**Background**

A university laboratory builds curved reinforced-concrete walls without formwork. The steel mesh inside each wall is now bent and welded by hand. The laboratory needs a tracked mobile construction robot: a six-axis arm on a self-driven carrier, with a head that bends, welds and cuts the wire where the wall will stand.

**Goals**

- Reach 2.55 m from the waist axis to the wrist centre, with 40 kg at the tool flange.
- Work ahead, to both sides and over the back, without the carrier lifting.
- Process ribbed 6 mm uprights and 4.5 mm cross wires, with a tensile strength of up to 600 MPa. Bend uprights by 20 degrees either way.
- Find its place from the mesh already built, since slabs are neither flat nor level.
- Run 3.5 hours from its own 48 V batteries, welding power excepted.
- Drive at 4 km/h on level ground and climb a 15 degree ramp.

**Constraints**

- One machine is to be built in the year. It is a premium research tool, and capability counts for more than cost.
- It must pass a clear opening 1,000 mm wide, with floor cables unplugged.
- The site hoist lifts 1,800 kg.
- The tool flange follows ISO 9409-1-100-6-M8, so that other heads fit.
- The site supplies welding power at 560 V and 1 kHz, cooling water at 4 l/min and an earth, all through one floor connection. Mains at 400 V is sometimes available.
- The work is under a roof, in concrete dust.
- The laboratory will alter the arm later, so it must own the drawings of the arm's structure.
- An emergency stop on the machine and one in the operator's hand must stop every motion and the welding.

## Design

**A long arm on a narrow carrier**

Tipping settles the layout, so I start there. I estimate the arm beyond the shoulder, with 40 kg on it, at 265 kg centred 1.52 m from the waist axis. Its inertia about the shoulder is about 640 kg·m². I budget 1.4 t for the whole machine.

The tracks are 230 wide on centres 550 apart, so their outer edges lie 390 from the middle. With the arm out sideways, the tipping moment about that edge is 265 × 9.81 × 1.13 = 2.9 kNm. Stopping the shoulder from 45 degrees a second in 0.3 s adds 640 × 0.785 / 0.3 = 1.7 kNm. The rest of the machine resists with 1,135 × 9.81 × 0.39 = 4.3 kNm, so it lifts.

Ballast is the simple cure. For a margin of 1.5 the machine would weigh about 2.1 t, and the hoist takes 1.8 t. Wider tracks run into the 1,000 mm opening. I therefore add two swinging outriggers at the front, where the tracks bear on the ground only as far as 250 ahead of the waist. Each has four pinned settings, the last of which stows it straight ahead.

With the feet set 36 degrees forward of square, the line from a foot to the track's rear corner passes 610 from the waist. The carrier's own centre, which I estimate 0.29 m behind the waist, lies 520 inside that line. That gives 5.8 kNm against 4.0, a margin of 1.4. Over the back, the margin is about the same. From the axes' full 175 degrees a second the stop alone would take 6.5 kNm and tip the machine. The controller therefore holds axes 1 to 3 under 45, works only with both feet down, and stops if the inertial unit sees a lift of 2 degrees. Nothing tells it yet where the feet stand: the switches that this needs, at each foot and index pin, aren't in the model.

If the near track goes light, a foot carries up to about 8 kN. The outer tube, 60 x 100 x 4 in S355, then sees 8.1 kN × 645 mm / 32,500 mm³ = 160 MPa at the hub. The tightest spot is the telescope joint. Its two bolts stand 85 apart, and the outer one takes 8.1 × (700 − 335) / 85 = 35 kN in double shear. In class 8.8 an M10 would yield at about 43 kN, a margin of only 1.2. Both are therefore M12, which yield at 62 and give 1.8.

**Turning over its own power pack**

Batteries, controller, inverter and pump set sit low and to the rear, under covers up to 985 high. With the foot bolted to the deck pad at 502, the shoulder axis would be at 997. The shoulder motor, which sweeps a radius of 466, would strike the covers, which begin 414 behind the waist. A pedestal lifts the foot to 915 and the axis to 1,410. It is an octagon of two 8 mm sheets, each folded four times, welded between flanges; the top one is faced after welding. The oil tank stands inside.

**The arm, axis by axis**

A bought arm would be cheaper for one machine, but the laboratory would not own its drawings. I draw the structure and buy the motors, reducers and bearings.

The shoulder must hold 265 × 9.81 × 1.35 = 3.5 kNm. A 28 Nm motor through 185:1 at 85% gives 4.4 kNm, and the peak of 7.8 covers the stop. The elbow needs about 1.2 kNm and has 12 × 171 × 0.85 = 1.74. At the waist, a 50:1 hollow reducer and a 90:30 gear pair make 150:1. The gear pair sets the motor 120 off the axis, so that the harness can rise through the middle in a 60 mm tube.

Foot, turning frame and lower arm are sand-cast in ductile iron, which is more than twice as stiff as aluminium and holds the reducers' screws well. The lower arm is a hollow shell with 8 mm walls, carried on one side only. Both its reducer faces are cut in one set-up, which keeps the two axes parallel. Beyond the elbow each kilogram loads two joints, so the housing, gear nose and wrist fork are cast in A356. A casting needs its own pattern even for one machine. I accept that for hollow shapes with many bosses; most flat pieces are laser-cut.

Motors at the wrist would widen it and load the elbow. I put all three in the housing above the elbow instead. Axes 5 and 6 run through concentric shafts in a 100 x 4 steel tube, with their cycloidal reducers at the joints, so the shafts carry little torque. The tube bends under about 690 Nm, or 25 MPa.

The wrist sets the real limit on the tool:

- Roll has 180 Nm, which holds 40 kg at 0.46 m from the tube's axis. With the wrist bent square, that is 0.32 m ahead of the flange.
- Bend has 230 Nm, or 0.59 m from its axis.
- Turn has 80 Nm, or 0.20 m off the flange's axis.

**Bending, welding and cutting one node**

Yielding a 6 mm upright takes 6³ / 6 × 600 = 21.6 Nm. A 30 Nm geared stepper swings one pair of hardened pins round two fixed pairs. At 18 mm from the axis, that moment is a force of 1.2 kN, so a 6811 bearing round the bend head keeps it off the gearhead.

The cut runs at 33 degrees through the 4.5 mm wire. Its area is 19 mm², and at 0.8 × 600 MPa it needs 9.1 kN. A 40 mm cylinder at 150 bar gives 18.8 kN and weighs 2.9 kg with its rod. An electric screw would put its motor and gearing into the 40 kg as well. Hydraulics also suit the two electrodes, at 2 kN each from 16 mm cylinders at 100 bar, and the tracks. One 48 V pump set serves them all.

The transformer gives 9 V and 5 kA. On the carrier, 4 m of 240 mm² lead each way would lose 2.9 V. On the head, its 15 kg would come off the payload. It rides on two rails above the forearm, and the leads are about 1.5 m long. Two toed-in cameras watch the mesh and a third looks down.

**Tracks**

At 600 Nm and a cord radius of 126, each track pulls 4.8 kN, and the two together 9.5. The ramp asks 1,400 × 9.81 × sin 15° = 3.6 kN. The idler feels both runs of the track, so its spring is set to 11 kN, twice the peak pull of 5.4. A nut behind the bulkhead keeps the spring captive, and a grease adjuster tensions the track.

**Hoses, assembly and service**

The motor leads run mostly inside the arm. Welding power, water and oil run outside in clips, with slack at each joint. That slack limits roll and turn to 90 degrees either side of the working pose while the head is on.

The undercarriage is welded first. The tensioners are built on the bench and slid in, and the tracks go on with the adjusters bled. Chassis, batteries, outriggers, tank and pedestal follow, then the equipment. The arm goes on from foot to wrist, and the bench-built head last. The lid and hood unscrew for service, and a hatch in each beam reaches the grease nipple.

**Check against the brief**

- Reach: met, 175 + 1,095 + 1,282 = 2,552 mm.
- Payload: met only within the wrist distances above. I estimate the head at 30 kg; its mass and centre are to be measured.
- Working all round without lifting: missed if the power or a ramp fails, and otherwise to be tested, with a proof load on the telescope bolts. The margin of 1.4 is for a shoulder stop from 45 degrees a second in 0.3 s, with both feet at the 36 degree setting; a harder brake stop, or the elbow stopping at the same time, leaves less. The controller therefore ramps the axes down together at every stop, with at most 1.7 kNm on the carrier, before the contactor drops and the brakes set. For a power failure or a failed ramp, a brake torque has to be worked out that holds the arm and still keeps the carrier down.
- Wire: force and torque suffice. The head has 30 degrees of bending travel for the 20 asked, but up to 6 go in play, since the pins stand 7.2 apart round a 6 mm wire; springback and weld quality are to be tested.
- Finding its place: to be tested.
- Running time: 4 × 48 V × 40 Ah = 7.7 kWh, enough for 3.5 h if the average stays under 2.2 kW; to be tested.
- Speed: met on flow, about 5.5 km/h. At that flow the pump gives 35 bar, or 2.2 kN of pull, so the tracks' drag has to be measured. Ramp: met on pull, and against tipping back with the arm ahead: the carrier's centre, 0.47 m ahead of the rear end of the tracks' ground contact, would have to lie 1.7 m high.
- Opening: met, 889 over the cable reel and bundle clip, with the outriggers stowed, the arm in line and the hoses tied in. An 800 door is out of reach in this state.
- Hoist: met on mass, at 1.4 t budgeted and an estimated 1.56 t with oil and head; to be weighed. Safe slinging is missed: the only eyes are for lashing, so slings must pass under the chassis, where they can slip. Four lifting eyes have to be worked out, sized for the weighed mass and set round its centre with the arm as it travels, and with them a spreader that holds the slings clear of the covers and the arm.
- Flange: met, six M8 on a 100 circle, with a 63 recess and an 8 mm dowel. Site connection: met, one floor plug brings welding power, water and earth. Drawings: met, the arm's castings, tube and shafts are all drawn here.
- Dust: to be tested. The fans have filters, but the arm's motor covers are vented too, and so is the elbow box, at its corners. Filter foam is therefore stuck behind the covers' vents and into the box's four corners, and packed round the harness where it enters the rear cover. It slows the air, so the heat of motors and stepper drivers has to be tested as well. The sides under the lid are open, so the controller and charger still need filters on their own vents.
- Emergency stop: to be tested. Buttons on panel and pendant stop the pump, cut the power of the bending and feeding steppers, and block welding at once. Delayed contacts in the safety relay give the axes 1 s to ramp down, where the shoulder alone needs 0.3, then drop the main contactor and set the brakes even if an axis still moves. In a ramp of 1 s an axis at 45 degrees a second turns 22 degrees further, which is 1.3 m at the head's tip, 3.29 m from the waist. If the ramp fails, it turns 45 degrees, or 2.6 m, before the brakes set. Nobody may therefore stand within reach of the head while the arm works. A ban alone doesn't ensure that: a fence or scanner that opens the safety relay has to be added.
- Cost: not costed.

Three weak spots in the head stay open. Its nose stands out at least 122 on each side of the mesh, so it welds a single face of mesh and cannot work with a second face close beside it. The cutter and its hose hang about 440 below the wire, so with the head upright the lowest layers must be made by hand. Cross wire is loaded as rods, since there is no spool. The laboratory has yet to say whether it can build within these limits. If not, the nose must become slimmer, the cutter must move clear of the ground, and a spool must be added.

To the buyer: the model that follows has no lifting eyes, foot switches or fence yet, and no brake torque matched to the carrier. I will not release it for building until all four are settled.

design.py (build123d, millimetres) builds the pieces and their assembly, and ends with product, the parts list, where each made piece names the folder of its shop programs. Its other words: bodies: what moves as one, the first standing still; joins: how the copies of a body hold; joints: a tree, each at 0 in the pose drawn; couples: gears, screws, belts and cables; springs: their two ends; cables: drawn only; order: each copy with the way it comes from, and how far; show: about six seconds of the product at work; yearly: how many are made in a year; spec: the ratings, loads, sizes and flows of such a product; drives: what moves each axis; tools: tool points with their payload; tolerances: datums, sizes and fits that matter, by piece. Part 1 of 6:

FILE: design.py
"""A six-axis arm of 2.55 m reach on a hydraulic rubber-track carrier, with a head that bends, welds and cuts wire mesh."""

import math
from bisect import bisect
from collections import defaultdict, namedtuple
from functools import cache
from itertools import accumulate

from build123d import *


ADD, CUT, KEEP = Mode.ADD, Mode.SUBTRACT, Mode.INTERSECT
LEAD_IN, PRESS, SHRINK, PLAY, STOCK, SEAT_L = 0.5, 0.02, 0.04, 0.04, 3, 25
BEARING_SEAT_R, SNUG, FLOAT = 10.006, 0.012, 0.03  # 20 k5; what an M7 bore is under its bearing; the play of a ring that slides on its seat
PITCH = {3: 0.5, 4: 0.7, 5: 0.8, 6: 1, 8: 1.25, 10: 1.5, 12: 1.75, 16: 2, 20: 2.5, 24: 3}
CLEARANCE = {3: 3.4, 4: 4.5, 5: 5.5, 6: 6.6, 8: 9, 10: 11, 12: 13.5, 16: 17.5}
CAP_HEAD = {3: 5.5, 4: 7, 5: 8.5, 6: 10, 8: 13, 10: 16, 12: 18, 16: 24}
AXES = {"X": Vector(1, 0, 0), "Y": Vector(0, 1, 0), "Z": Vector(0, 0, 1)}
HERE = Location()
FORWARD, LEFTWARD, RIGHTWARD = Plane.YZ.location, Plane((0, 0, 0), (1, 0, 0), (0, 1, 0)).location, Plane.XZ.location

Screws = namedtuple("Screws", "kind size length spots")
Gear = namedtuple("Gear", "module teeth")
Key = namedtuple("Key", "w h length depth way")  # depth: in the shaft; way: in the hub


def spot(axis, h, u=0, v=0):
    """The point h along an axis; u and v are the other two coordinates, in their order."""
    return Vector({"X": (h, u, v), "Y": (u, h, v), "Z": (u, v, h)}[axis])


def polar(r, degrees, about=(0, 0)):
    return about[0] + r * math.cos(math.radians(degrees)), about[1] + r * math.sin(math.radians(degrees))


def ring(d, count, start=0, about=(0, 0)):
    return [polar(d / 2, start + 360 * k / count, about) for k in range(count)]


def grid(us, vs):
    return [(u, v) for u in us for v in vs]


def pair(v, about=0):
    return about - v, about + v


def screws(axis, head, way, points, size, length, kind="Screw"):
    """A pattern of screws whose heads bear at head on that axis, and whose shanks point the way +1 or -1."""
    return Screws(kind, size, length, [Plane(spot(axis, head, *p), z_dir=AXES[axis] * -way).location for p in points])


def both_sides(axis, head, points, size, length, kind="Screw"):
    """The same pattern at +head and -head, pointing inward."""
    return Screws(kind, size, length, [s for way in (1, -1) for s in screws(axis, way * head, -way, points, size, length).spots])


# ---------------------------------------------------------------- sizes: tracks (x from a track's middle)
TRACK_X, TRACK_W, TRACK_LINKS, CARCASS, TREAD, GUIDE_LUG = 275, 230, 39, 22, 18, 22
WHEEL_R, SPROCKET_Y, IDLER_Y, SPROCKET_TEETH, SPROCKET_T = 115, 250, -758, 11, 20
CORD_R = WHEEL_R + CARCASS / 2  # the track keeps its pitch of 72 at its steel cords
AXLE_Z = WHEEL_R + CARCASS + TREAD
ROLLER_R, ROLLER_YS = 60, [-520 + 150 * k for k in range(5)]
ROLLER_Z = CARCASS + TREAD + ROLLER_R
BEAM_HALF, BEAM_T, BEAM_Z, BEAM_Y = 85, 6, (83, 225), (-830, 180)
BEAM_IN = BEAM_HALF - BEAM_T
HATCH_AT, SLIDE_Y = (-415, 172), -215
YOKE_T, YOKE_Z, YOKE_Y, YOKE_PLATE_Y = 10, pair(35, AXLE_Z), (-790, -590), (-605, -585)
YOKE_IN, GUIDE_PLAY = BEAM_IN - 0.8 - YOKE_T, 0.5
SPRING_D, SPRING_WIRE, SPRING_L, SPRING_SET, SPRING_Z = 80, 16, 405, 81, 176  # set to 11 kN, which is twice the track's pull
BULKHEAD_Y, GUIDE_Y, GUIDE_BAR = (-15, 5), (-800, -650), 12
MOTOR_PLATE_T, DRUM_D, TRACK_MOTOR_D, TRACK_MOTOR_FLANGE = 15, 190, 125, (134, 17)
MOTOR_TIE, MOTOR_TIE_AT = (40, 40, 4), (125, 135)
BEARINGS = {"6001": (12, 28, 8, 16.2), "6002": (15, 32, 9, 20.4), "6004": (20, 42, 12, 27), "6204": (20, 47, 14, 28.6), "6007": (35, 62, 14, 46), "6807": (35, 47, 7, 39.5),
            "6811": (55, 72, 9, 61), "6814": (70, 90, 10, 77), "7014": (70, 110, 20, 84), "7016": (80, 125, 22, 96)}  # bore, outside, width, where the rings part
BORE_FOR = {name: outside - SNUG for name, (bore, outside, width, race) in BEARINGS.items()}


def wheel_profile(half, rim):
    """A wheel with a 6204 seat at each end; rim is its outside from one end to the middle."""
    r = BORE_FOR["6204"] / 2
    side = [(18, 14 - half), (r, 14 - half), (r, -half), *rim]
    return side + [(r, -h) for r, h in reversed(side)]


def axle_profile(half, shoulder):
    r = BEARING_SEAT_R
    return [(0, -half), (r, -half), (r, -shoulder), (13, -shoulder), (13, shoulder), (r, shoulder), (r, half), (0, half)]


AXLE_SHIM, AXLE_DRAW = 4, 0.5  # an axle is that much short at each end, so that its screws clamp the bearings' inner rings
ROLLER_HALF, IDLER_HALF = BEAM_IN - AXLE_SHIM, YOKE_IN - AXLE_SHIM
ROLLER = wheel_profile(ROLLER_HALF, [(33, -ROLLER_HALF), (33, -60), (ROLLER_R, -60), (ROLLER_R, -39), (33, -39)])
IDLER = wheel_profile(IDLER_HALF, [(33, -IDLER_HALF), (33, -13), (WHEEL_R, -13)])
IDLER_HOLES = ring(146, 6)
ROLLER_AXLE, IDLER_AXLE = axle_profile(BEAM_IN - AXLE_DRAW, ROLLER_HALF - 14), axle_profile(YOKE_IN - AXLE_DRAW, IDLER_HALF - 14)
RECOIL, COLLAR_R, COLLAR_T, COLLAR_Y, MANDREL_R = 12, 35, 14, BULKHEAD_Y[0] - SPRING_L, SPRING_D / 2 - SPRING_WIRE - 1
TENSION_THREAD = (COLLAR_Y - BULKHEAD_Y[1] - SPRING_SET - 10, COLLAR_Y - BULKHEAD_Y[1] + 4)
TENSION_SCREW = [(0, TENSION_THREAD[0]), (8, TENSION_THREAD[0]), (8, RECOIL - SPRING_L), (MANDREL_R, RECOIL - SPRING_L), (MANDREL_R, 0), (COLLAR_R, 0), (COLLAR_R, COLLAR_T),
                 (0, COLLAR_T)]  # its shank guides the spring; its nut, behind the bulkhead, draws the spring down and keeps it captive
ADJUSTER_D, RAM_D, RUN_BACK = 50, 30, 40  # grease, pumped in through the hatch, tensions the track; bled, the ram runs back for the track to go on
RAM_STUD, GREASE_VALVE_Z = (COLLAR_Y - YOKE_PLATE_Y[1], COLLAR_Y - YOKE_PLATE_Y[0] + 23), COLLAR_T + 12
ADJUSTER_STUD, ADJUSTER_BORE_Z = screws("Z", COLLAR_T, -1, [(0, 0)], 12, 14), (GREASE_VALVE_Z + 8, RAM_STUD[0] - RUN_BACK)
MOTOR_DRUM = [(75, 0), (DRUM_D / 2, 0), (DRUM_D / 2, 28), (75, 28)]
HUB_CAP = [(50, 10), (62, 10), (62, 85, 6), (14, 85), (14, 72), (6.75, 72), (6.75, 62), (50, 62)]
ROLLER_BOLTS = both_sides("Z", BEAM_HALF + 2.5, [(0, 0)], 12, 30, "Bolt")
IDLER_SCREWS = both_sides("Z", YOKE_IN + YOKE_T, [(0, 0)], 10, 30, "Flat screw")
HATCH_SCREWS = screws("X", BEAM_HALF + 2, -1, grid(pair(58, HATCH_AT[0]), HATCH_AT[1:]), 6, 8, "Button screw")
SLIDE_SCREWS = screws("Z", BEAM_Z[1] + 24, -1, grid([0], pair(40, SLIDE_Y)), 6, 30)
TRACK_MOTOR_SCREWS = screws("Z", TRACK_MOTOR_FLANGE[1] - BEAM_HALF, -1, ring(160, 4, 45), 12, 30)
SPROCKET_SCREWS = screws("Z", SPROCKET_T / 2, -1, ring(68, 6), 10, 30)
HUB_CAP_SCREW = screws("Z", 72, -1, [(0, 0)], 12, 80)

# ---------------------------------------------------------------- sizes: chassis, outriggers, pedestal
BELLY_HALF, BELLY_T, BELLY_Y, CROSS_YS, CROSS_TUBE = 145, 5, (-900, 380), (-580, -60), 80
CHASSIS_SCREWS = screws("Z", BEAM_Z[1] - 5, 1, grid((-105, -35, 35, 105), [0]), 12, 30)
HOSE_HOLES, PACK_LEAD_Z = grid(pair(96), [75]), 405
FLOOR_Z, DECK_Z, PAD_T = (330, 340), (470, 482), 20
CHASSIS_HALF, WALL_T, NOSE_Y, TAIL_Y, DECK_HALF = 245, 12, 385, -920, 392
CROSS_WALL_YS = (-325, TAIL_Y + 20)
PIVOT = (320, 313)
SWINGS, SWING_RANGE, INDEX_R = (-48, -6, 36, 90), (-78, 119), 46  # the last setting stows the outrigger, straight ahead
SWING_SETTINGS = {"right": 0, "left": 2}
OUTER_TUBE, INNER_TUBE = (60, 100, 4, 55, 450), (50, 90, 5, 300, 678)  # width, height, wall, from, to
OUTRIGGER_Z, SPINDLE_R, SPINDLE_L = 405, 700, 660
OUTRIGGER_HUB = [(20, -64), (65, -64), (65, 64), (20, 64)]
PIVOT_PIN = [(0, FLOOR_Z[0]), (19.9, FLOOR_Z[0]), (19.9, DECK_Z[1]), (30, DECK_Z[1]), (30, DECK_Z[1] + 8), (0, DECK_Z[1] + 8)]
INDEX_PIN = [(0, -40), (5.9, -40), (5.9, 0), (11, 0), (11, 60), (0, 60)]
SPINDLE_NUT = [(12, -25), (15, -25), (15, -50), (34, -50), (34, 50), (15, 50), (15, 25), (12, 25)]
PINTLE_D, PINTLE_Z = 16, (20, 40)  # the foot swivels on the spindle's end
SPINDLE_FOOT = [(13, 0), (45, 0), (45, 12), (22, 22), (22, PINTLE_Z[1]), (8.25, PINTLE_Z[1]), (8.25, PINTLE_Z[0] + 0.5), (13, PINTLE_Z[0] + 0.5)]
END_WASHERS = {6: (18, 6.4, 1.6), 8: (24, 8.4, 2)}  # ISO 7093: outside, bore, thickness
PINTLE_SCREW = screws("Z", -END_WASHERS[8][2], 1, [(0, 0)], 8, 16)
PIVOT_SCREW = screws("Z", FLOOR_Z[0] - 5, 1, [(0, 0)], 12, 20, "Bolt")
TELESCOPE_SCREWS = screws("Y", -OUTER_TUBE[0] / 2, 1, grid((335, 420), [0]), 12, 80, "Bolt")  # shear bolts in close holes
TELESCOPE_HOLE, PACKING_T = 12.2, OUTER_TUBE[0] - 2 * OUTER_TUBE[2] - INNER_TUBE[0]
FOOT_Z, PEDESTAL_FLATS, PEDESTAL_T, FLANGE_W, FLANGE_T = 915, 440, 8, 540, (20, 24)
PAD_TOP = DECK_Z[1] + PAD_T
PEDESTAL_Z = (PAD_TOP + FLANGE_T[0], FOOT_Z - FLANGE_T[1])
PEDESTAL_POINTS, DRIVER_HOLE, PEDESTAL_BORE = ring(496, 6, 30), 26, 370
PEDESTAL_BOLTS = screws("Z", PEDESTAL_Z[0], -1, PEDESTAL_POINTS, 16, 40)
TANK_D, TANK_H, TANK_FEET, TANK_PORTS = 350, 385, ring(380, 4), ring(230, 4, 45)  # the oil tank stands in the pedestal
CLIP_T, CLIP_W, BUNDLE_D, CONDUIT_D = 3, 20, 64, 34
PLATE_CLIP_SCREW, CLIP_SCREW, RAIL_CLIP_SCREW = (screws("Z", CLIP_T, -1, [(0, 0)], 6, length) for length in (10, 16, 30))
FLOOR_CLIP = Plane((-DECK_HALF, -545, sum(FLOOR_Z) / 2), (0, -1, 0), (-1, 0, 0)).location
IMU_Y, EARTH_STUDS = -313, {"Tray": (190, -375), "Deck": (150, -313)}
IMU_SCREWS = screws("Z", DECK_Z[1] + 5, -1, grid(pair(36), [IMU_Y]), 4, 10)

# ---------------------------------------------------------------- sizes: equipment and covers
HOOD_HALF, HOOD_Y, HOOD_Z, SKIRT, HOOD_T, TOP_T = 345, (-1320, -1000), (410, 982), (-812, 520), 2, 3
TRAY_TOP, PROFILE = DECK_Z[0] + 6, 40
POST_X = HOOD_HALF - HOOD_T - PROFILE / 2
HOOD_POSTS, LID_POSTS = grid(pair(POST_X), (HOOD_Y[0] + 22, HOOD_Y[1] - 22)), grid(pair(200), [-434])
LID_X, LID_Y = (-HOOD_HALF, 270), (HOOD_Y[1] + 2, -414)
FANS, FAN_D = grid([-210 + 140 * k for k in range(4)], [905]), 92
BATTERY_BOX = ((CHASSIS_HALF + 1, 388), (-672, -146), 615)
BATTERY, BATTERY_YS = (130, 212, BATTERY_BOX[2] - HOOD_T - FLOOR_Z[1]), (-537, -281)
BATTERY_X, BATTERY_TAB, UNIT_TAB = 318, 6, 4
UNITS = {"Inverter": ((-290, 150), (-1270, -1050), 800), "Computer": ((160, 295), (-1270, -1050), 720), "Arm controller": ((-240, 40), (-990, -455), HOOD_Z[1]),
         "Power panel": ((110, 336), (-992, -755), HOOD_Z[1]), "Hydraulic unit": ((48, 196), (-745, -455), 640)}  # x, y and top
COOLER = ((-270, 130), (-1266, -1221), (UNITS["Inverter"][2], 950))  # the fans draw their air through it
CHARGER_TAB_Y, CHARGER_TAB_POINTS = (-685, -575), grid([200], (-665, -595))
CHARGER, CHARGER_PLATE_X, REEL_AT, REEL_X = ((241, 331), (-740, -460), (700, 940)), 237, (-570, 760), (335, 425)
RACK_XS, RACK_Y, RACK_BAR_YS, RACK_BAR_X = (150, 240), (-985, -455), (-780, -490), (90, 380)
TOP_Z = HOOD_Z[1] + TOP_T
TRAY_WAYS = [(180, -840), (122, -600)]  # under the power panel and the hydraulic unit
TRAY_SCREWS = screws("Z", TRAY_TOP, -1, grid(pair(CHASSIS_HALF - WALL_T / 2), (-1288, -1020, -365)), 6, 16)
POST_SCREWS = screws("Z", DECK_Z[0], 1, HOOD_POSTS + LID_POSTS, 8, 20, "Button screw")
UNIT_FEET = {"Inverter": grid((-200, 100), (-1281, -1039)), "Computer": grid((190, 270), (-1281, -1039)), "Arm controller": grid((-150, 0), (-1001, -444)),
             "Power panel": [(99, -790), (99, -950), (280, -1003), (327, -744)], "Hydraulic unit": [(75, -444), (155, -444), (85, -756)]}
UNIT_SCREWS = {name: screws("Z", TRAY_TOP + UNIT_TAB, -1, points, 6, 10) for name, points in UNIT_FEET.items()}
TANK_SCREWS = screws("Z", PAD_TOP + UNIT_TAB, -1, TANK_FEET, 6, 16)
COOLER_FEET = grid((-220, 80), [COOLER[1][1] + 11])
COOLER_SCREWS = screws("Z", COOLER[2][0] + UNIT_TAB, -1, COOLER_FEET, 6, 10)
EARTH_WASHER_T = 1.6
EARTH_SCREWS = {name: screws("Z", top + EARTH_WASHER_T, -1, [EARTH_STUDS[name]], 6, 8, "Button screw") for name, top in (("Tray", TRAY_TOP), ("Deck", DECK_Z[1]))}
HOOD_SCREW_ZS, HOOD_REAR_ZS = (500, 940), (530, 720, 910)
HOOD_SCREWS = both_sides("X", HOOD_HALF, grid([y for x, y in HOOD_POSTS[:2]], HOOD_SCREW_ZS), 6, 30, "Button screw")
HOOD_REAR_SCREWS = screws("Y", HOOD_Y[0], 1, grid(pair(POST_X), HOOD_REAR_ZS), 6, 30, "Button screw")
HOOD_TOP_SCREWS = screws("Z", TOP_Z, -1, HOOD_POSTS, 8, 20, "Button screw")
LID_SCREWS = screws("Z", TOP_Z, -1, LID_POSTS, 8, 20, "Button screw")
LID_REAR_SCREWS = {"Arm controller": screws("Z", TOP_Z, -1, [(-210, -965)], 8, 20, "Button screw"), "Power panel": screws("Z", TOP_Z, -1, [(195, -965)], 8, 20, "Button screw")}
UNIT_TAPS = {**{name: (pattern, TOP_T) for name, pattern in LID_REAR_SCREWS.items()}, "Inverter": (COOLER_SCREWS, UNIT_TAB)}
FAN_SCREWS = screws("Y", HOOD_Y[0] - 6, 1, grid(pair(41.25), pair(41.25)), 4, 16, "Button screw")
BATTERY_SCREWS = screws("Z", BATTERY_TAB, -1, grid([0], pair(BATTERY[1] / 2 + 10)), 8, 16)
BATTERY_LID_SCREWS = screws("Z", BATTERY[2] + HOOD_T, -1, grid([0], pair(80)), 6, 12, "Button screw")
CHARGER_FOOT_SCREWS = screws("Z", TRAY_TOP + 4, -1, grid([216], (-715, -485)), 6, 10)
CHARGER_TAB_SCREWS = screws("Z", TOP_Z, -1, CHARGER_TAB_POINTS, 6, 16)
CHARGER_SCREWS = screws("X", CHARGER_PLATE_X, 1, grid((-715, -485), (725, 915)), 6, 12, "Button screw")
REEL_SCREW = screws("X", REEL_X[0] + 14, -1, [REEL_AT], 10, 30)
RACK_SCREWS = screws("Z", HOOD_Z[1], 1, grid(RACK_XS, (-700, -560)), 6, 30, "Button screw")
RACK_BAR_SCREWS = screws("Z", TOP_Z + 2 * PROFILE, -1, grid(RACK_XS, RACK_BAR_YS), 6, 70)

# ---------------------------------------------------------------- sizes: the arm (each link: x forward, y left, z up from its axis)
SHOULDER, LOWER_ARM, ELBOW_RISE, UPPER_ARM, WRIST = (175, 495), 1095, 175, 1270, 135
POSE = (-53, -28, 13, 90, 90, -75)  # the six axes, from the arm's calibration pose
RANGES = ((-180, 180), (-90, 150), (-180, 75), (-400, 400), (-125, 120), (-400, 400))

Motor = namedtuple("Motor", "square length flange spigot nose holes screw washer shaft reach key")  # with washers, its holes are wide and it shifts to set a belt or a mesh
LARGE_MOTOR = Motor(160, 310, 18, 110, 3, 65, (10, 35), 0, 28, 70, 8)
ELBOW_MOTOR = Motor(126, 195, 13, 90, 3, 51, (8, 25), 0, 22, 50, 6)
WRIST_MOTOR = Motor(80, 188, 8, 50, 3, 32.5, (5, 20), 1, 14, 58, 5)
ROLL_MOTOR = WRIST_MOTOR._replace(spigot=56, nose=49, shaft=22, reach=84, key=6)


def motor_screws(m):
    return screws("Z", -m.flange - m.washer, 1, grid(pair(m.holes), pair(m.holes)), *m.screw)


WIDE_PLAY = 0.16  # off spigots of more than 150, whose bores are milled
# Cycloidal reducers, along their axis toward the output: the case's body, its flange, and the output
Reducer = namedtuple("Reducer", "body_d body flange_d flange output_d output bore pilot case_screws output_screws")
WAIST_REDUCER = Reducer(300, (65, 165), 400, (105, 135), 260, (65, 172), 92, 200, screws("Z", 153, -1, ring(372, 16, 11.25), 12, 40), screws("Z", 65, 1, ring(232, 12, 15)[7:] + ring(232, 12, 15)[:5], 12, 130))
SHOULDER_REDUCER = Reducer(284, (-50, 65), 336, (40, 65), 245, (-45, 85), 44, 100, screws("Z", 65, -1, ring(314, 16), 10, 45), screws("Z", 112, -1, ring(134, 15), 16, 55))
ELBOW_REDUCER = Reducer(190, (4, 103), 236, (85, 103), 160, (8, 115), 36, 64, screws("Z", 103, -1, ring(216, 12), 8, 35), screws("Z", 137, -1, ring(94, 12), 10, 40))
BEND_REDUCER = Reducer(110, (-90, -40), 133, (-90, -82), 94, (-90, -34), 30, 40, screws("Z", -90, 1, ring(122, 12, 15), 5, 20, "Button screw"), screws("Z", -79, 1, ring(66, 4, 45), 10, 60))
TURN_REDUCER = Reducer(96, (60, 115), 122, (99, 115), 86, (64, 117), 24, 40, screws("Z", 109, -1, ring(109, 8, 22.5), 5, 20), screws("Z", WRIST - 8, -1, ring(77, 6), 5, 20))
SYNC_MARK = (5, 3)  # a pair of drilled marks lines up at each axis's zero

CENTRE_GEAR, WAIST_PINION, WAIST_GEAR_Z, WAIST_MOTOR_Z = Gear(2, 90), Gear(2, 30), (184, 208), 280
HARNESS_TUBE, HARNESS_FLANGE, HARNESS_HOLE = (60, 56, 61, 276), (130, 60.4, 61, 65), 68  # outside, bore, from, to
HARNESS_SCREWS = screws("Z", HARNESS_FLANGE[2], 1, ring(112, 4, 45), 5, 12)
WAIST_MOTOR_X = -CENTRE_GEAR.module * (CENTRE_GEAR.teeth + WAIST_PINION.teeth) / 2
FOOT_R, FOOT_TOP, FOOT_LUG_R, FOOT_LAND_R, FOOT_BOX = 225, 165, 260, 197, (-400, 150, 215)
FOOT_BOLTS = screws("Z", 42, -1, ring(2 * FOOT_LUG_R, 4, 45), 16, 65, "Bolt")
FOOT_DOWELS, FOOT_DOWEL_Z = ring(464, 2, 45), (-16, 12)
PEDESTAL_DOWELS = [(-y, x) for x, y in FOOT_DOWELS]  # the foot faces the carrier's +y
PANEL_LIP = 70
PANEL_SCREWS = screws("X", FOOT_BOX[0] - 3, 1, grid((-132, 0, 132), (16, 199)), 6, 16)
PANEL_PLUGS, BRAKE_BOARD_AT, MEASURING_BOARD_AT, BUTTON_PITCH, BUTTON_ROW = grid((-70, 70), [100]), (62, 151), (-62, 151), 15, 14
PLUG_SCREWS = screws("X", -5, 1, grid(pair(48), [0]), 3, 8)
BRAKE_BOARD, BRAKE_BOARD_HOLES = (110, 64), grid(pair(50), pair(27))
NECK_R, SHOULDER_RING_R, SHOULDER_FACES = 140, 175, (-40, 80)
STOP_PIN_X, STOP_FACE, STOP_HEXAGON = 212, 232, (24, (172, 186))
STOP_PIN = [(0, 172), (14, 172), (14, STOP_FACE), (8, STOP_FACE), (8, STOP_FACE + 20), (0, STOP_FACE + 20)]
DOG_X, DOG_Z, DOG_TRAVEL, DOG_PITCH, BUSH_D = -275, (213, 227), 33, 100, 28  # the pin pushes the dog to the end of its slot, which lets the waist pass 180 by 2 degrees
DOG_BUSH = [(6.75, DOG_Z[0]), (BUSH_D / 2, DOG_Z[0]), (BUSH_D / 2, DOG_Z[1] + 0.3), (20, DOG_Z[1] + 0.3), (20, DOG_Z[1] + 5), (6.75, DOG_Z[1] + 5)]
DOG_POINTS, DOG_FACE_X = grid([DOG_X], pair(DOG_PITCH / 2)), DOG_X - 32
DOG_SCREWS = screws("Z", DOG_BUSH[-1][1], -1, DOG_POINTS, 12, 40)
FRAME_CLIP = Plane((WAIST_MOTOR_X - LARGE_MOTOR.square / 2, 0, 264), (0, 0, 1), (-1, 0, 0)).location
VALVE_PLATE_Z, VALVE_AT = 586, (175, 320)
VALVE_PORT = (135, VALVE_AT[1] + 10, VALVE_PLATE_Z + 33)  # from the block's middle along x; y and z
VALVE_BRACKET_SCREWS = screws("Y", SHOULDER_FACES[1] + 5, -1, grid(pair(45, SHOULDER[0]), [636]), 8, 16)
VALVE_SCREWS = screws("Z", VALVE_PLATE_Z + 5 + 55, -1, grid(pair(55, VALVE_AT[0]), pair(35, VALVE_AT[1])), 5, 60)

# Lofted bodies: along, from and to across, from and to in depth, how square, the parting
LOWER_ARM_PARTING, LOWER_ARM_WALL = -165, 8
LOWER_ARM_ROWS = [(s, -w, w, y, -118, (5, 3.5), LOWER_ARM_PARTING) for s, w, y in ((-146, 146, -250), (20, 146, -250), (180, 128, -250), (420, 114, -243), (780, 100, -227), (1070, 98, -215), (1193, 98, -215))]
LOWER_ARM_ENDS = dict(start=(146, "z"), end=(98, "z"))
Hub = namedtuple("Hub", "z r reducer floor mouth cover_r face")
HUBS = (Hub(0, 152, SHOULDER_REDUCER, 112, 164, 99, 253), Hub(LOWER_ARM, 104, ELBOW_REDUCER, 137, 118, 75, 218))
INNER_WINDOWS, OUTER_WINDOWS, WINDOW = (270, 520, 880), (150, 975), (56, 90)
ARM_CLAMP_X, ARM_CLAMP_Z, ARM_BOSS_FACE, CLAMP_PLATE_T = -150, 230, 256, 6
PLATE_BOSSES, CLIP_BOSSES = grid((-10, 60), [ARM_CLAMP_Z]), grid((-30, 45), [740])
SPARE_BOSS = (45, 440)
ARM_BOSSES = [*PLATE_BOSSES, *CLIP_BOSSES, SPARE_BOSS]
PLATE_CLIP, *ARM_CLIPS = (Pos(x, y, z) * RIGHTWARD * Rot(0, 0, 180) for x, y, z in [(-30, -ARM_BOSS_FACE - CLAMP_PLATE_T, ARM_CLAMP_Z), *((x, -ARM_BOSS_FACE, z) for x, z in CLIP_BOSSES)])
CLAMP_PLATE_SCREWS = screws("Y", -ARM_BOSS_FACE - CLAMP_PLATE_T, 1, PLATE_BOSSES, 8, 20)

# End stops: just past each end of its range, a lug inside the lower arm meets a buffer, on the turning frame's block or on the elbow's stop plate
Stop = namedtuple("Stop", "toward travel lug_half lug_from radii level buffer screw draft")  # the arm's direction from the hub; level: along the reducer; buffer: its width and height
OVERRUN, BUFFER_PLATE_T, STOP_DRAFT = 2, 3, 1.5
STOPS = {"Shoulder": Stop(90, (-RANGES[1][1], -RANGES[1][0]), 33, 135, (181, 226), 101, (28, 25), (6, 16), STOP_DRAFT), "Elbow": Stop(270, RANGES[2], 14, 127, (123, 168), 108, (14, 20), (4, 12), 0)}
STOP_WEB, LUG_ROOT = ((56, 128), (266, 322)), 150  # the web ties the block to the frame's neck
ELBOW_STOP_Z, ELBOW_STOP_W, ELBOW_STOP_POINTS = pair(5, STOPS["Elbow"].level), 24, [tuple(s.position)[:2] for s in ELBOW_REDUCER.case_screws.spots[:4]]
ELBOW_STOP_SCREWS = screws("Z", ELBOW_STOP_Z[1], -1, ELBOW_STOP_POINTS, 8, 45, "Flat screw")  # in place of four of the reducer's own


def stop_angles(stop):
    """Where the lug's flanks meet the two buffers, from x toward z about the axis."""
    back = stop.lug_half + OVERRUN
    return stop.toward + stop.travel[1] + back, stop.toward + stop.travel[0] + 360 - back


def buffer_seats(stop):
    """In the reducer's coordinates, with z toward the lug."""
    return [Rot(0, 0, angle) * Pos(sum(stop.radii) / 2, way * stop.buffer[1], stop.level) * Rot(way * (90 - stop.draft), 0, 0) for angle, way in zip(stop_angles(stop), (1, -1))]


def buffer_screw(stop):
    return screws("Z", BUFFER_PLATE_T, -1, [(0, 0)], *stop.screw)


def hub_cover(hub):
    r, spigot = hub.cover_r, hub.mouth / 2 - 0.1
    return [(0, -4), (spigot, -4), (spigot, 0), (r, 0), (r, 5), (r - 17, 5), (r - 28, 13, 30), (0, 13)]


def hub_cover_screws(hub):
    return screws("Z", 5, -1, ring(2 * hub.cover_r - 17, 4, 45), 5, 12, "Button screw")


HOUSING_X, HOUSING_Y, HOUSING_Z, HOUSING_WALL, MOTOR_PLATE_X = (-97, 125), (-88, 138), (74, 322), 8, (125, 141)
DRUM_R, DRUM_FACES = 128, (-85, 22)
HOUSING_SECTION = (*HOUSING_Y, *HOUSING_Z, 6)
NOSE_X, GEAR_ROOM_X, NOSE_SCREW_X = 375, 214, 165
NOSE_ROWS = [(138, *HOUSING_SECTION), (175, -87, 136, 76, 319, 5.5), (230, -85, 120, 81, 300, 3.6), (290, -83, 93, 90, 269, 2.4), (345, -80, 80, 95, 255, 2), (378, -77, 77, 98, 252, 2)]
REAR_COVER_ROWS = [(-200, -66, 116, 98, 292, 3.4), (-160, -79, 129, 83, 310, 4.2), (-128, -85, 135, 77, 318, 5.2), (HOUSING_X[0], *HOUSING_SECTION)]
HOUSING_PAD, HOUSING_PAD_Y = [(62, 128), (98, 104), (116, 116), (116, 172), (84, 172)], (-60, -93)
HARNESS_WAY, ELBOW_LEAD_WAY = (-140, 60), (-70, 62)
MOTOR_COVER_ROWS = [(24, -102, 102, -102, 72, 5), (120, -98, 98, -98, 72, 5), (236, -82, 82, -80, 72, 5)]
NOSE_BOLT_POINTS = [(-70, 250), (45, 304), (120, 266), (124, 182), (18, 87), (-56, 104)]
NOSE_SCREWS = screws("X", NOSE_SCREW_X, -1, NOSE_BOLT_POINTS, 8, 60)
SLEEVE_POINTS, SLEEVE_D, SLEEVE_X = NOSE_BOLT_POINTS[::3], 12, (MOTOR_PLATE_X[0] - 6, MOTOR_PLATE_X[1] + 6)  # dowel sleeves line up housing, plate and nose
REAR_COVER_SCREWS = screws("X", HOUSING_X[0] - 6, 1, NOSE_BOLT_POINTS[:4], 5, 16)
MOTOR_COVER_SCREWS = screws("Y", DRUM_FACES[1] + 4, -1, ring(232, 4)[::2] + [(0, -116)], 5, 12)
FILTER_T, CORNER_FILTER = 3, 12  # the foam behind the covers' vents, and the strips in the elbow box's open corners

# The wrist. Axis 4 has a gearmotor and one spur stage. For axes 5 and 6 a belt drives each of two long shafts, which run fast and lightly loaded;
ROLL_WHEEL, WRIST_PINION, ROLL_WHEEL_X, ROLL_BORE = Gear(2, 60), Gear(2, 21), (186, 208), 65
WRIST_CENTRES = ROLL_WHEEL.module * (ROLL_WHEEL.teeth + WRIST_PINION.teeth) / 2
WRIST_ANGLES, PULLEY_XS, MOTOR_SHIFT = {4: 104, 5: 36, 6: -30}, {5: 163.5, 6: 142.5}, 0.8
WRIST_MOTORS = {k: polar(WRIST_CENTRES, a, (0, ELBOW_RISE)) for k, a in WRIST_ANGLES.items()}
WRIST_MOTOR_SIZES = {4: ROLL_MOTOR, 5: WRIST_MOTOR, 6: WRIST_MOTOR}
MESH_SCREW = screws("Z", WRIST_MOTORS[4][1] + ROLL_MOTOR.spigot / 2 + 35, -1, [(sum(MOTOR_PLATE_X) / 2, WRIST_MOTORS[4][0])], 8, 35, "Set screw")  # pushes the roll's pinion in until its play is gone
BELT_PITCH, BELT_W, BELT_BACK, BELT_CORD, PULLEY_W, PULLEY_TEETH, MOTOR_PULLEY_TEETH = 5, 15, 1.7, 0.57, 19, 40, 20
TUBE_BEARING_XS, TUBE_X, TUBE_D, TUBE_WALL, FORK_X, CROSS_X = (222, 338), (405, 950), 100, 4, 1020, -140
SHAFT_BEARING_XS, SHIM_T = (215, 1052), 1
REAR_SEAT_R, FRONT_SEAT_R, FORK_PILOT_R = BORE_FOR["6807"] / 2, BORE_FOR["6007"] / 2, 45 - PLAY / 2
JOURNAL = [(21, 222), (REAR_SEAT_R, 222), (REAR_SEAT_R, ROLL_WHEEL_X[0]), *(((ROLL_BORE + SHRINK) / 2, x) for x in ROLL_WHEEL_X), (35, ROLL_WHEEL_X[1]), (35, 244), (38, 250), (38, 332), (40, 336), (40, 360),
           (47.5, 360), (47.5, 377), (66, 377), (66, 397), (52, TUBE_X[0]), (45.9, TUBE_X[0]), (45.9, 415), (38, 415), (38, 385), (21, 368)]
TUBE_FLANGE = [(38, TUBE_X[1] - 10), (45.9, TUBE_X[1] - 10), (45.9, TUBE_X[1]), (51, TUBE_X[1]), (51, 970, 50), (75, 1006), (75, FORK_X), (FORK_PILOT_R, FORK_X), (FORK_PILOT_R, 1026),
               (39.5, 1026), (39.5, 1066), (FRONT_SEAT_R, 1066), (FRONT_SEAT_R, SHAFT_BEARING_XS[1]), (27, SHAFT_BEARING_XS[1]), (27, 1008), (38, 1000)]
FORK_SCREWS = screws("Z", 1006, 1, ring(128, 8, 22.5), 8, 30)
# DIN 6885 A. The first is shallow for the hollow bend shaft, which carries 12 Nm; the last is of the low form, with square ends
KEYS = {"Key": Key(6, 6, 16, 3.5, 2.8), "Pulley key": Key(5, 5, 12, 3, 2.3), "Small key": Key(4, 4, 10, 2.5, 1.8), "Roll key": Key(18, 7, 22, 4.8, 2.3)}
BACKLASH = 0.04  # in modules, off each tooth
Mitre = namedtuple("Mitre", "gear face bore hub back front key")  # back and front: from the apex
LARGE_PINION = Mitre(Gear(2.5, 30), 13, 35, 54, 63, 31, "Key")
LARGE_WHEEL = LARGE_PINION._replace(bore=15, hub=40, back=46, key="Pulley key")
SMALL_BEVEL = Mitre(Gear(1.5, 24), 8, 12, 24, 26, 14, "Small key")
APEX_X, NEEDLES, NEEDLE_SEAT = UPPER_ARM + CROSS_X, (15, 23, 16), 72  # the needle bearings' bore, outside and width; the depth of their seats in the bend shaft
BEND_TUBE, BEND_SHAFT_X = (38, 22), (PULLEY_XS[5], APEX_X - LARGE_PINION.front)
FORK_R, FORK_TAIL_R, FORK_GAP, CHEEK_FLOOR, FORK_HALF, COVER_T, RIM = 98, 79, 65, 82, 104, 13, 11
FORK_NECK_ROWS = [(-253, -76, 76, -76, 76, 2), (-228, -79, 79, -84, 84, 2.2), (-195, -76, 76, -95, 95, 2.8), (-160, -72, 72, -97, 97, 3.2)]
CARTRIDGE_Y, CUP_R, TILT_SEAT_D, BEVEL_ROOM_D = (50, 90), BORE_FOR["6002"] / 2, 70 + PLAY, 42
CUP_RIB, CHEEK_PULLEY_Y = (CARTRIDGE_Y[0] + BEARINGS["6002"][2], CARTRIDGE_Y[1] - BEARINGS["6002"][2]), CARTRIDGE_Y[1] + SHIM_T
PULLEY_HUB = 14  # the rest of its width is recessed for the end washer
PULLEY_SCREW = screws("Z", CHEEK_PULLEY_Y + PULLEY_HUB + END_WASHERS[6][2], -1, [(0, 0)], 6, 12, "Button screw")
CROSS_SHAFT_END, PULLEY_KEY_Y = CHEEK_PULLEY_Y + PULLEY_HUB - 0.2, CHEEK_PULLEY_Y + 6.5
PULLEY_SCREW_GRIP = PULLEY_SCREW.spots[0].position.Z - CROSS_SHAFT_END
TENSION_AT, ECCENTRIC, TENSION_HEXAGON = (-78, 21.5), 1.5, (14, (CHEEK_FLOOR, 92.5))  # two bearings on an eccentric bush press on the back of each cheek's belt
TENSION_BUSH = [(0, CHEEK_FLOOR), (8, CHEEK_FLOOR), (8, TENSION_HEXAGON[1][1]), (6.004, TENSION_HEXAGON[1][1]), (6.004, 108.5), (0, 108.5)]
TENSION_BUSH_SCREW = screws("Z", TENSION_BUSH[-1][1], -1, [(ECCENTRIC, 0)], 6, 40, "Button screw")


def tight(d):
    """The radius of a bearing's seat on a shaft, k5."""
    return d / 2 + 0.005


def easy(d):
    """The radius of a seat onto which a hub slides, over its key."""
    return (d - PLAY) / 2


def bevel_key_at(mitre):
    """The middle of a mitre gear's key, from the apex."""
    return mitre.back - KEYS[mitre.key].length / 2 - 0.5


def cross_shaft_profile(mitre):
    """From the apex outward: the gear's seat, a collar behind its shims, the two bearings, the pulley."""
    collar, (inner, outer), d = mitre.back + SHIM_T, CARTRIDGE_Y, BEARINGS["6002"][0]
    return [(0, mitre.front), (easy(mitre.bore), mitre.front), (easy(mitre.bore), collar), (9.5, collar), (9.5, inner), (tight(d), inner), (tight(d), outer), (easy(d), outer + SHIM_T), (easy(d), CROSS_SHAFT_END), (0, CROSS_SHAFT_END)]


def bend_shaft_profile():
    (outside, bore), (rear, front), (near, far), d, seat_r = BEND_TUBE, BEND_SHAFT_X, SHAFT_BEARING_XS, LARGE_PINION.bore, (NEEDLES[1] - PRESS) / 2
    ends = near + BEARINGS["6807"][2], far + BEARINGS["6007"][2]
    return [(bore / 2, rear + NEEDLE_SEAT), (seat_r, rear + NEEDLE_SEAT), (seat_r, rear), (easy(d), rear), (easy(d), near - 2), (tight(d), near - 1), (tight(d), ends[0]), (outside / 2, ends[0]),
            (outside / 2, far), (tight(d), far), (tight(d), ends[1]), (easy(d), ends[1] + SHIM_T), (easy(d), front), (seat_r, front), (seat_r, front - NEEDLE_SEAT), (bore / 2, front - NEEDLE_SEAT)]


def turn_shaft_profile():
    (small, outside, width, race), d, face = BEARINGS["6001"], NEEDLES[0], MOTOR_PLATE_X[1]
    collar, front = APEX_X - SMALL_BEVEL.back - SHIM_T, APEX_X - SMALL_BEVEL.front
    return [(0, face - width), (tight(small), face - width), (tight(small), face + SHIM_T), (easy(d), face + SHIM_T), (easy(d), PULLEY_XS[5]), (d / 2, PULLEY_XS[5] + 1), (d / 2, collar), (easy(small), collar), (easy(small), front), (0, front)]


def cartridge_sleeve(outside):
    """A sleeve with a seat for a 6002 at each end."""
    return [(13.5, CUP_RIB[0]), (CUP_R, CUP_RIB[0]), (CUP_R, CARTRIDGE_Y[0]), *outside, (CUP_R, CARTRIDGE_Y[1]), (CUP_R, CUP_RIB[1]), (13.5, CUP_RIB[1])]


CARRIER = cartridge_sleeve([(easy(88), CARTRIDGE_Y[0]), (easy(88), 76), (58, 76), (58, CHEEK_FLOOR), (24, CHEEK_FLOOR), (24, CARTRIDGE_Y[1])])
TRUNNION = cartridge_sleeve([(tight(70), CARTRIDGE_Y[0]), (tight(70), CHEEK_FLOOR), (38, CHEEK_FLOOR), (38, CARTRIDGE_Y[1])])
TRUNNION_SEAT = (CHEEK_FLOOR - BEARINGS["6814"][2] - 1, BEARINGS["6814"][1] + FLOAT)  # its floor and its bore: the bearing floats, and the reducer locates the tilt housing
CARRIER_SCREWS = screws("Z", CHEEK_FLOOR, -1, ring(101, 4)[1:], 5, 16, "Flat screw")
TRUNNION_SCREWS = screws("Z", 84, -1, ring(54, 4, 45), 5, 45)
WRIST_COVER_POINTS = [polar(FORK_R - RIM / 2 - 1, a) for a in (-90, -30, 30, 90)] + [polar(FORK_TAIL_R - RIM / 2 - 1, a, (CROSS_X, 0)) for a in (110, 180, 250)]
WRIST_COVER_SCREWS = screws("Z", FORK_HALF + 4, -1, WRIST_COVER_POINTS, 4, 12)
TILT_R, TILT_HALF, TILT_NOSE = 64, 62, (40, TURN_REDUCER.flange[0])
FLANGE_HOLES, FLANGE_DOWEL, FLANGE_BACK = ring(100, 6, 30), polar(50, 0), TURN_REDUCER.output[1]  # ISO 9409-1-100-6-M8
TOOL_FLANGE = [(0, FLANGE_BACK + 4.5), (TURN_REDUCER.pilot / 2, FLANGE_BACK + 4.5), (TURN_REDUCER.pilot / 2, FLANGE_BACK), (62.5, FLANGE_BACK), (62.5, WRIST), (31.5, WRIST), (31.5, WRIST - 6), (0, WRIST - 6)]


def wheel_blank(gear, bore, a, b):
    r = gear.module * (gear.teeth / 2 + 1)
    return [(bore / 2, a), (r, a), (r, b), (bore / 2, b)]


CENTRE_GEAR_BLANK = wheel_blank(CENTRE_GEAR, 90, *WAIST_GEAR_Z)
WAIST_PINION_BLANK = wheel_blank(WAIST_PINION, LARGE_MOTOR.shaft, *WAIST_GEAR_Z)[:3] + [(24, WAIST_GEAR_Z[1]), (24, 262), (LARGE_MOTOR.shaft / 2, 262)]
ROLL_WHEEL_BLANK = wheel_blank(ROLL_WHEEL, ROLL_BORE, *ROLL_WHEEL_X)
PINION_HUB_X, PINION_X = 176, (ROLL_WHEEL_X[0] - 1, ROLL_WHEEL_X[1] + 1)
WRIST_PINION_BLANK = [(ROLL_MOTOR.shaft / 2, PINION_HUB_X), (17, PINION_HUB_X), (17, PINION_X[0]), *wheel_blank(WRIST_PINION, ROLL_MOTOR.shaft, *PINION_X)[1:]]

# ---------------------------------------------------------------- sizes: what rides on the upper arm
BRACKET_T, BRACKET_FACES, RAIL_Z, RAIL_X = 8, (HOUSING_Y[0] - 2, HOUSING_Y[1] + 2), 345, (-224, 1060)
RAIL_YS = (BRACKET_FACES[0] + PROFILE / 2, BRACKET_FACES[1] - PROFILE / 2)
RAIL_MID, RAIL_TOP = sum(RAIL_YS) / 2, RAIL_Z + PROFILE / 2
RAIL_UNDER = RAIL_Z - PROFILE / 2
BRACKET_POINTS, BRACKET_RAIL_XS = ([(-66, 172), (-76, 250), (40, 250)], grid((-52, 90), (168, 272))), (-70, 75, 225)  # right, left
BRACKET_SCREWS = [screws("Y", face - way * BRACKET_T, way, points, 8, 20, "Button screw") for face, way, points in zip(BRACKET_FACES, (1, -1), BRACKET_POINTS)]
BRACKET_RAIL_SCREWS = [screws("Y", face - way * BRACKET_T, way, grid(xs, [RAIL_Z]), 8, 35, "Button screw") for face, way, xs in zip(BRACKET_FACES, (1, -1), (BRACKET_RAIL_XS[:2], BRACKET_RAIL_XS))]
SHELF_X, SHELF_T, SHELF_SCREW_XS, RAIL_CLAMP_XS = (760, 1050), 6, (790, 1020), (735, 920)
SHELF_SCREWS = screws("Z", RAIL_UNDER - SHELF_T, 1, grid(SHELF_SCREW_XS, RAIL_YS), 6, 35, "Button screw")
TRANSFORMER = ((765, 1065), pair(58, RAIL_MID), 122)
TRANSFORMER_SCREWS = screws("Z", RAIL_UNDER - SHELF_T, 1, grid((805, 1005), pair(35, RAIL_MID)), 8, 20, "Button screw")
CLAMP_H, HOSE_D, HOSE_PITCH, COUPLING_D, COUPLING_L = 34, 12, 38, 22, 70
CLAMP_SCREW, RAIL_CLAMP_SCREW = (screws("Z", CLAMP_H, -1, [(0, 0)], 6, length) for length in (40, 60))
RAIL_CLIP_XS = {BUNDLE_D: [545], CONDUIT_D: [300, 680]}
BOX, BOX_T, BOX_TILT, BOX_BRACKET_T, BOX_BRACKET_X = (300, 370, 152), 1.5, 6, 6, -185
BOX_ON_RAILS = Pos(RAIL_X[0] - 2, 48, RAIL_UNDER) * Rot(0, -BOX_TILT, 0) * Plane((0, 0, 48 - BOX[1] / 2), (0, -1, 0), (-1, 0, 0)).location
BOX_BRACKET_SCREWS = screws("Z", RAIL_UNDER - BOX_BRACKET_T, 1, grid([BOX_BRACKET_X], RAIL_YS), 6, 35, "Button screw")
BOX_POSTS = grid(pair(BOX[0] / 2 - 22), pair(BOX[1] / 2 - 22))
BOX_SCREWS = screws("Z", BOX_T, -1, grid((-78, 118), (35, 100)), 6, 8, "Button screw")
BOX_POST_SCREWS, BOX_LID_SCREWS = screws("Z", 0, 1, BOX_POSTS, 5, 12, "Button screw"), screws("Z", BOX[2] + 2 * BOX_T, -1, BOX_POSTS, 5, 12, "Button screw")
BOX_POST = [(0, BOX_T), (6, BOX_T), (6, BOX[2] + BOX_T), (0, BOX[2] + BOX_T)]
GROMMET_HOLE = 42
BOX_GROMMETS = [Plane((-BOX[0] / 2, 115, 60), z_dir=(-1, 0, 0)).location, Plane((-85, -BOX[1] / 2, 60), z_dir=(0, -1, 0)).location]
TOOL_BOARD, TOOL_BOARD_HOLES, TOOL_BOARD_AT = (130, 90), grid(pair(60), pair(40)), (15, 60)
DRIVER_SCREWS, DRIVER_ATS, DRIVER_H = screws("Z", 0, 1, grid([0], pair(45)), 4, 8, "Button screw"), grid((-20, 65), [-90]), 34
STANDOFF = 12

# ---------------------------------------------------------------- sizes: the mesh head (x out of the flange, z up)
ADAPTER_L, BACK_T, HEAD_HALF, SIDE_T = 36, 12, 62, 8
ADAPTER = [(20, -5), (31.5 - PLAY / 2, -5), (31.5 - PLAY / 2, 0), (62.5, 0), (62.5, ADAPTER_L), (20, ADAPTER_L)]
ADAPTER_DOWELS = ring(100, 2)
HEAD_OUT = HEAD_HALF + SIDE_T
WIRE_D, WIRE_Z, WELD_X, BEND_AT, FEED_X, CUT_X, CUT_ANGLE = 4.5, -230, 565, (565, -70), 190, 500, 33
PINCH_TYRE = (52, 41, 0, 12)  # outside, bore, from, to; it is stretched over a 6004
FEED_AT, PINCH_AT = (FEED_X, WIRE_Z - WIRE_D / 2 - 20), (FEED_X, WIRE_Z + WIRE_D / 2 + PINCH_TYRE[0] / 2 - 0.7)  # the wire dents the pinch roll's tyre
PINCH_SCREW_AT = (FEED_X + ECCENTRIC, PINCH_AT[1])  # the axle is eccentric: turning it opens the nip for a new rod, and takes up the tyre's wear
CUTTER = Pos(CUT_X, 0, WIRE_Z) * Rot(0, CUT_ANGLE, 0) * Rot(0, 0, 180)  # the anvil stands on the weld's side, so the blade lifts only the free end of the rod
SPACERS, GUIDE_XS, GUIDE_TUBES = [(260, 8), (470, -8), (290, -440)], (-215, 250, 340), ((-235, 160), (220, 365))
SIDE_OUTLINE = [(ADAPTER_L, 30, 6), (500, 12, 10), (606, -30, 15), (606, -108, 15), (540, -140, 15), (540, -175, 15), (600, -195, 15), (600, -268, 15), (520, -300, 20), (520, -420, 15),
                (330, -462, 20), (ADAPTER_L, -470, 6), (ADAPTER_L, -352, 10), (-232, -262, 8), (-232, -214, 8), (ADAPTER_L, -214, 10)]
SIDE_WINDOWS = [[(70, 6), (235, -2), (70, -175)], [(270, -28), (270, -172), (125, -172)], [(296, -14), (450, -26), (296, -180)], [(500, -50), (500, -180), (425, -200), (325, -200)],
                [(270, -258), (420, -258), (400, -310), (270, -410)], [(70, -305), (245, -305), (245, -420), (70, -445)], [(345, -400), (440, -358), (470, -380), (470, -405), (345, -436)],
                [(-190, -234), (-125, -234), (-160, -268)], [(-108, -240), (-70, -298), (-146, -272)], [(-92, -234), (0, -234), (-50, -300)], [(16, -244), (16, -324), (-36, -307)]]
ADAPTER_SCREWS = screws("Z", ADAPTER_L + BACK_T, -1, FLANGE_HOLES, 8, 60)
BACK_SCREWS = both_sides("Y", HEAD_OUT, grid([ADAPTER_L + BACK_T / 2], (10, -110, -200, -330, -450)), 5, 20)

BAR_SCREWS = both_sides("Z", HEAD_OUT, [(0, 0)], 6, 20)
CUTTER_MOUNT_Z, ANVIL_X, ANVIL_Z, CUT_STROKE, WELD_STROKE = (-110, -90), (-29.9, -0.1), (-38, 26), 14, 12
ANVIL_SLOT, BLADE_EDGE, BLADE_BEVEL, BLADE_FOOT = (12, WIRE_D / 2 + 0.25), -10, 55, -84  # the slot's width, and its roof over the wire's middle
ANVIL_REACH = 32  # along the wire from the cut: it ends short of the last layer's stubs
BLADE_T, BLADE_W, BLADE_GUIDE_X, BLADE_GUIDE_Z = 8, 24, (ANVIL_X[1], ANVIL_X[1] + 18), (ANVIL_Z[0], -20)
BLADE_GROOVE = (BLADE_T + 0.1, BLADE_W + 0.4)  # its floor and its width
BLADE_GUIDE_SCREWS = screws("X", BLADE_GUIDE_X[1], -1, grid(pair(22), [sum(BLADE_GUIDE_Z) / 2]), 6, 30)
CUTTER_MOUNT_SCREWS = both_sides("Y", HEAD_OUT, grid(pair(24), [-100]), 8, 20)
ANVIL_SCREWS = both_sides("Y", HEAD_OUT, grid([-15], (-26, 14)), 6, 20)
CUTTER_SCREWS = screws("Z", CUTTER_MOUNT_Z[1], -1, ring(46, 4, 45), 6, 30)
BLADE_SCREWS = screws("X", BLADE_T, -1, grid([0], (BLADE_FOOT + 8, BLADE_FOOT + 22)), 5, 16)
STEPPER_SCREWS = screws("Z", SIDE_T, -1, grid(pair(23.5), pair(23.5)), 4, 16)  # NEMA 23 face
WELD_CYLINDER_SCREWS = screws("Z", SIDE_T, -1, grid(pair(18), pair(18)), 5, 16)
SPACER = [(0, -HEAD_HALF), (10, -HEAD_HALF), (10, HEAD_HALF), (0, HEAD_HALF)]
PINCH_AXLE = [(0, -HEAD_HALF), (12.5, -HEAD_HALF), (12.5, -6), (BEARING_SEAT_R, -6), (BEARING_SEAT_R, 8), (9, 10), (9, HEAD_HALF), (0, HEAD_HALF)]
FEED_ROLL = [(6, 12), (13, 12), (13, HEAD_OUT - 8), (20, HEAD_OUT - 8), (20, HEAD_OUT + 8), (6, HEAD_OUT + 8)]
BEND_HEAD_R, PIN_Z, BEND_FACE, BEND_HOUSING_R = (BEARINGS["6811"][0] - FLOAT) / 2, 31, 46, 41
BEND_HEAD = [(6, 12), (13, 12), (13, PIN_Z), (BEND_HEAD_R, PIN_Z), (BEND_HEAD_R, BEND_FACE), (6, BEND_FACE)]
BEND_BEARING_Z, BEND_SEAT_R = BEND_FACE - BEARINGS["6811"][2], BORE_FOR["6811"] / 2  # a bearing round the head's rim takes the bending force off the gearhead
BEND_HOUSING = [(28, SIDE_T), (BEND_HOUSING_R, SIDE_T), (BEND_HOUSING_R, BEND_FACE), (BEND_SEAT_R, BEND_FACE), (BEND_SEAT_R, BEND_BEARING_Z), (33.5, BEND_BEARING_Z), (33.5, 26), (28, 26)]
BEND_HOUSING_SCREWS = screws("Z", 0, 1, grid(pair(10), pair(34)), 5, 20)  # the housing centres itself on the head before they are tightened
PIN_HALF, PIN_ROW, PIN_TIP = 7.6, 18, 67  # all pins stand on the upright's side and end short of the cross wires, whose stubs pass their tips
BEND_PIN_D, BEND_PIN_BORE = 8.006, 7.98  # 8 m6, pressed into a hole that is reamed under size
BEND_PINS, FORMER_PINS = grid(pair(PIN_HALF), [PIN_ROW]), grid(pair(PIN_HALF), (0, -2 * PIN_ROW))  # the upper pair swings, and bends the upright round the fixed pair on its axis
FORMER_X, FORMER_Y, FORMER_FOOT_X, FORMER_Z = (-65, 15), (-56, 7), (-65, -43), (BEND_FACE + 1, 59)  # a bridge from the left plate over the bend head
FORMER_SCREWS, SET_SCREW = screws("Z", 0, 1, grid([sum(FORMER_FOOT_X) / 2], (-4, -45)), 8, 25), screws("X", -13, 1, [(0, 24)], 5, 8, "Set screw")
HUB_KEY = (4, 1.8)  # width, and depth in the hub, for the steppers' 12 mm shafts (DIN 6885)
ROD_STUD, ELECTRODE_STUD, WELD_LUG_Z, INSULATOR_R, LUG_RELIEF_Z = (9, 21), (33, 44), (31, 47), 21, 42.5
INSULATOR = [(0, ROD_STUD[0]), (INSULATOR_R, ROD_STUD[0]), (INSULATOR_R, WELD_LUG_Z[0]), (0, WELD_LUG_Z[0])]
ROD_END, WELD_LUG_SCREWS = screws("Z", ROD_STUD[0], 1, [(0, 0)], 8, 12), screws("Z", WELD_LUG_Z[1], -1, grid(pair(15), [0]), 4, 30)
WATER_TUBE, WATER_AT = (6, 4, -33, 33), (26, sum(WELD_LUG_Z) / 2)
ELECTRODE = [(0, ELECTRODE_STUD[0]), (4, ELECTRODE_STUD[0]), (4, WELD_LUG_Z[1]), (10, WELD_LUG_Z[1]), (10, 53), (6, 57), (0, 57)]
ELECTRODE_HEXAGON = (17, (WELD_LUG_Z[1], 57))
CAMERA_ARM_AT, CAMERA_ARM_TURN, CAMERA_TOE = (492, -392), 25, 25
CAMERA_KNEE = polar(60, 60, (30, 0))  # the arm stands out from the plate, and its last leg turns the camera inward, onto the mesh
CAMERA_ARM_SCREWS = screws("Z", 3, -1, grid((-8, 10), [0]), 4, 10)
CAMERA_SCREWS = screws("Z", -3, 1, grid(pair(10), [0]), 3, 6)
WELD_LUG_L, CABLE_LUG_L, CABLE_LUG_Z = 42, 72, (0, 25)
CABLE_LUG_SCREW = screws("Z", CABLE_LUG_Z[1], 1, [(0, WELD_LUG_L)], 10, 20)
BLINDER_SCREWS = both_sides("Y", HEAD_OUT + 2, [(370, 2), (430, -1)], 4, 10)
MANIFOLD_SCREWS = screws("X", ADAPTER_L, 1, grid(pair(35), (-300, -420)), 5, 20)
JUNCTION_SCREWS = screws("X", ADAPTER_L, 1, grid(pair(35), [-125]), 5, 20)
DOWN_CAMERA_Z = -452


# ---------------------------------------------------------------- features
def across(axis, h=0, at=(0, 0)):
    """The sketch plane square to an axis; its coordinates are the other two, in their order."""
    return Plane(spot(axis, h, *at), x_dir=AXES["Y" if axis == "X" else "X"], z_dir=-AXES["Y"] if axis == "Y" else AXES[axis])


def outline(points, radius=0, lead_in=0):
    """A face through points (u, v) or (u, v, radius). With lead_in, the outer corners that are square get that chamfer."""
    corners = [Vector(p[0], p[1]) for p in points]
    turn = sum(a.cross(b).Z for a, b in zip(corners, corners[1:] + corners[:1]))
    stops = []
    for k, c in enumerate(corners):
        back, on = corners[k - 1] - c, corners[(k + 1) % len(corners)] - c
        a, b, r = back.normalized(), on.normalized(), points[k][2] if len(points[k]) > 2 else radius
        half = math.acos(max(-1, min(1, a.dot(b)))) / 2
        if r:
            stops.append((c + a * (r / math.tan(half)), c + (a + b).normalized() * (r / math.sin(half) - r), c + b * (r / math.tan(half))))
        elif lead_in and c.X > 0 and abs(a.dot(b)) < 0.01 and b.cross(a).Z * turn > 0 and min(back.length, on.length) > 2.2 * lead_in:
            stops += [(c + a * lead_in,), (c + b * lead_in,)]
        else:
            stops.append((c,))
    edges = []
    for here, after in zip(stops, stops[1:] + stops[:1]):
        if len(here) == 3:
            edges.append(Edge.make_three_point_arc(*here))
        if (after[0] - here[-1]).length > 1e-6:
            edges.append(Edge.make_line(here[-1], after[0]))
    return Face(Wire(edges))


def rectangle(us, vs, radius=0):
    return outline([(us[0], vs[0]), (us[1], vs[0]), (us[1], vs[1]), (us[0], vs[1])], radius)


def wrap(*wheels):
    """The face that a band encloses, laid anticlockwise round (centre, radius) wheels; one with a negative radius presses on it from outside."""
    runs = []
    for (a, ra), (b, rb) in zip(wheels, wheels[1:] + wheels[:1]):
        runs.append(math.degrees(math.atan2(b[1] - a[1], b[0] - a[0]) - math.acos((ra - rb) / math.dist(a, b))))
    arcs = [[polar(r, start + share * ((end - start) % 360 - 360 * (r < 0)), at) for share in (0, 0.5, 1)] for (at, r), start, end in zip(wheels, runs[-1:] + runs, runs)]
    return Face(Wire([edge for arc, after in zip(arcs, arcs[1:] + arcs[:1]) for edge in (Edge.make_three_point_arc(*arc), Edge.make_line(arc[2], after[0]))]))


def belt(a, ra, b, rb):
    return wrap((a, ra), (b, rb))
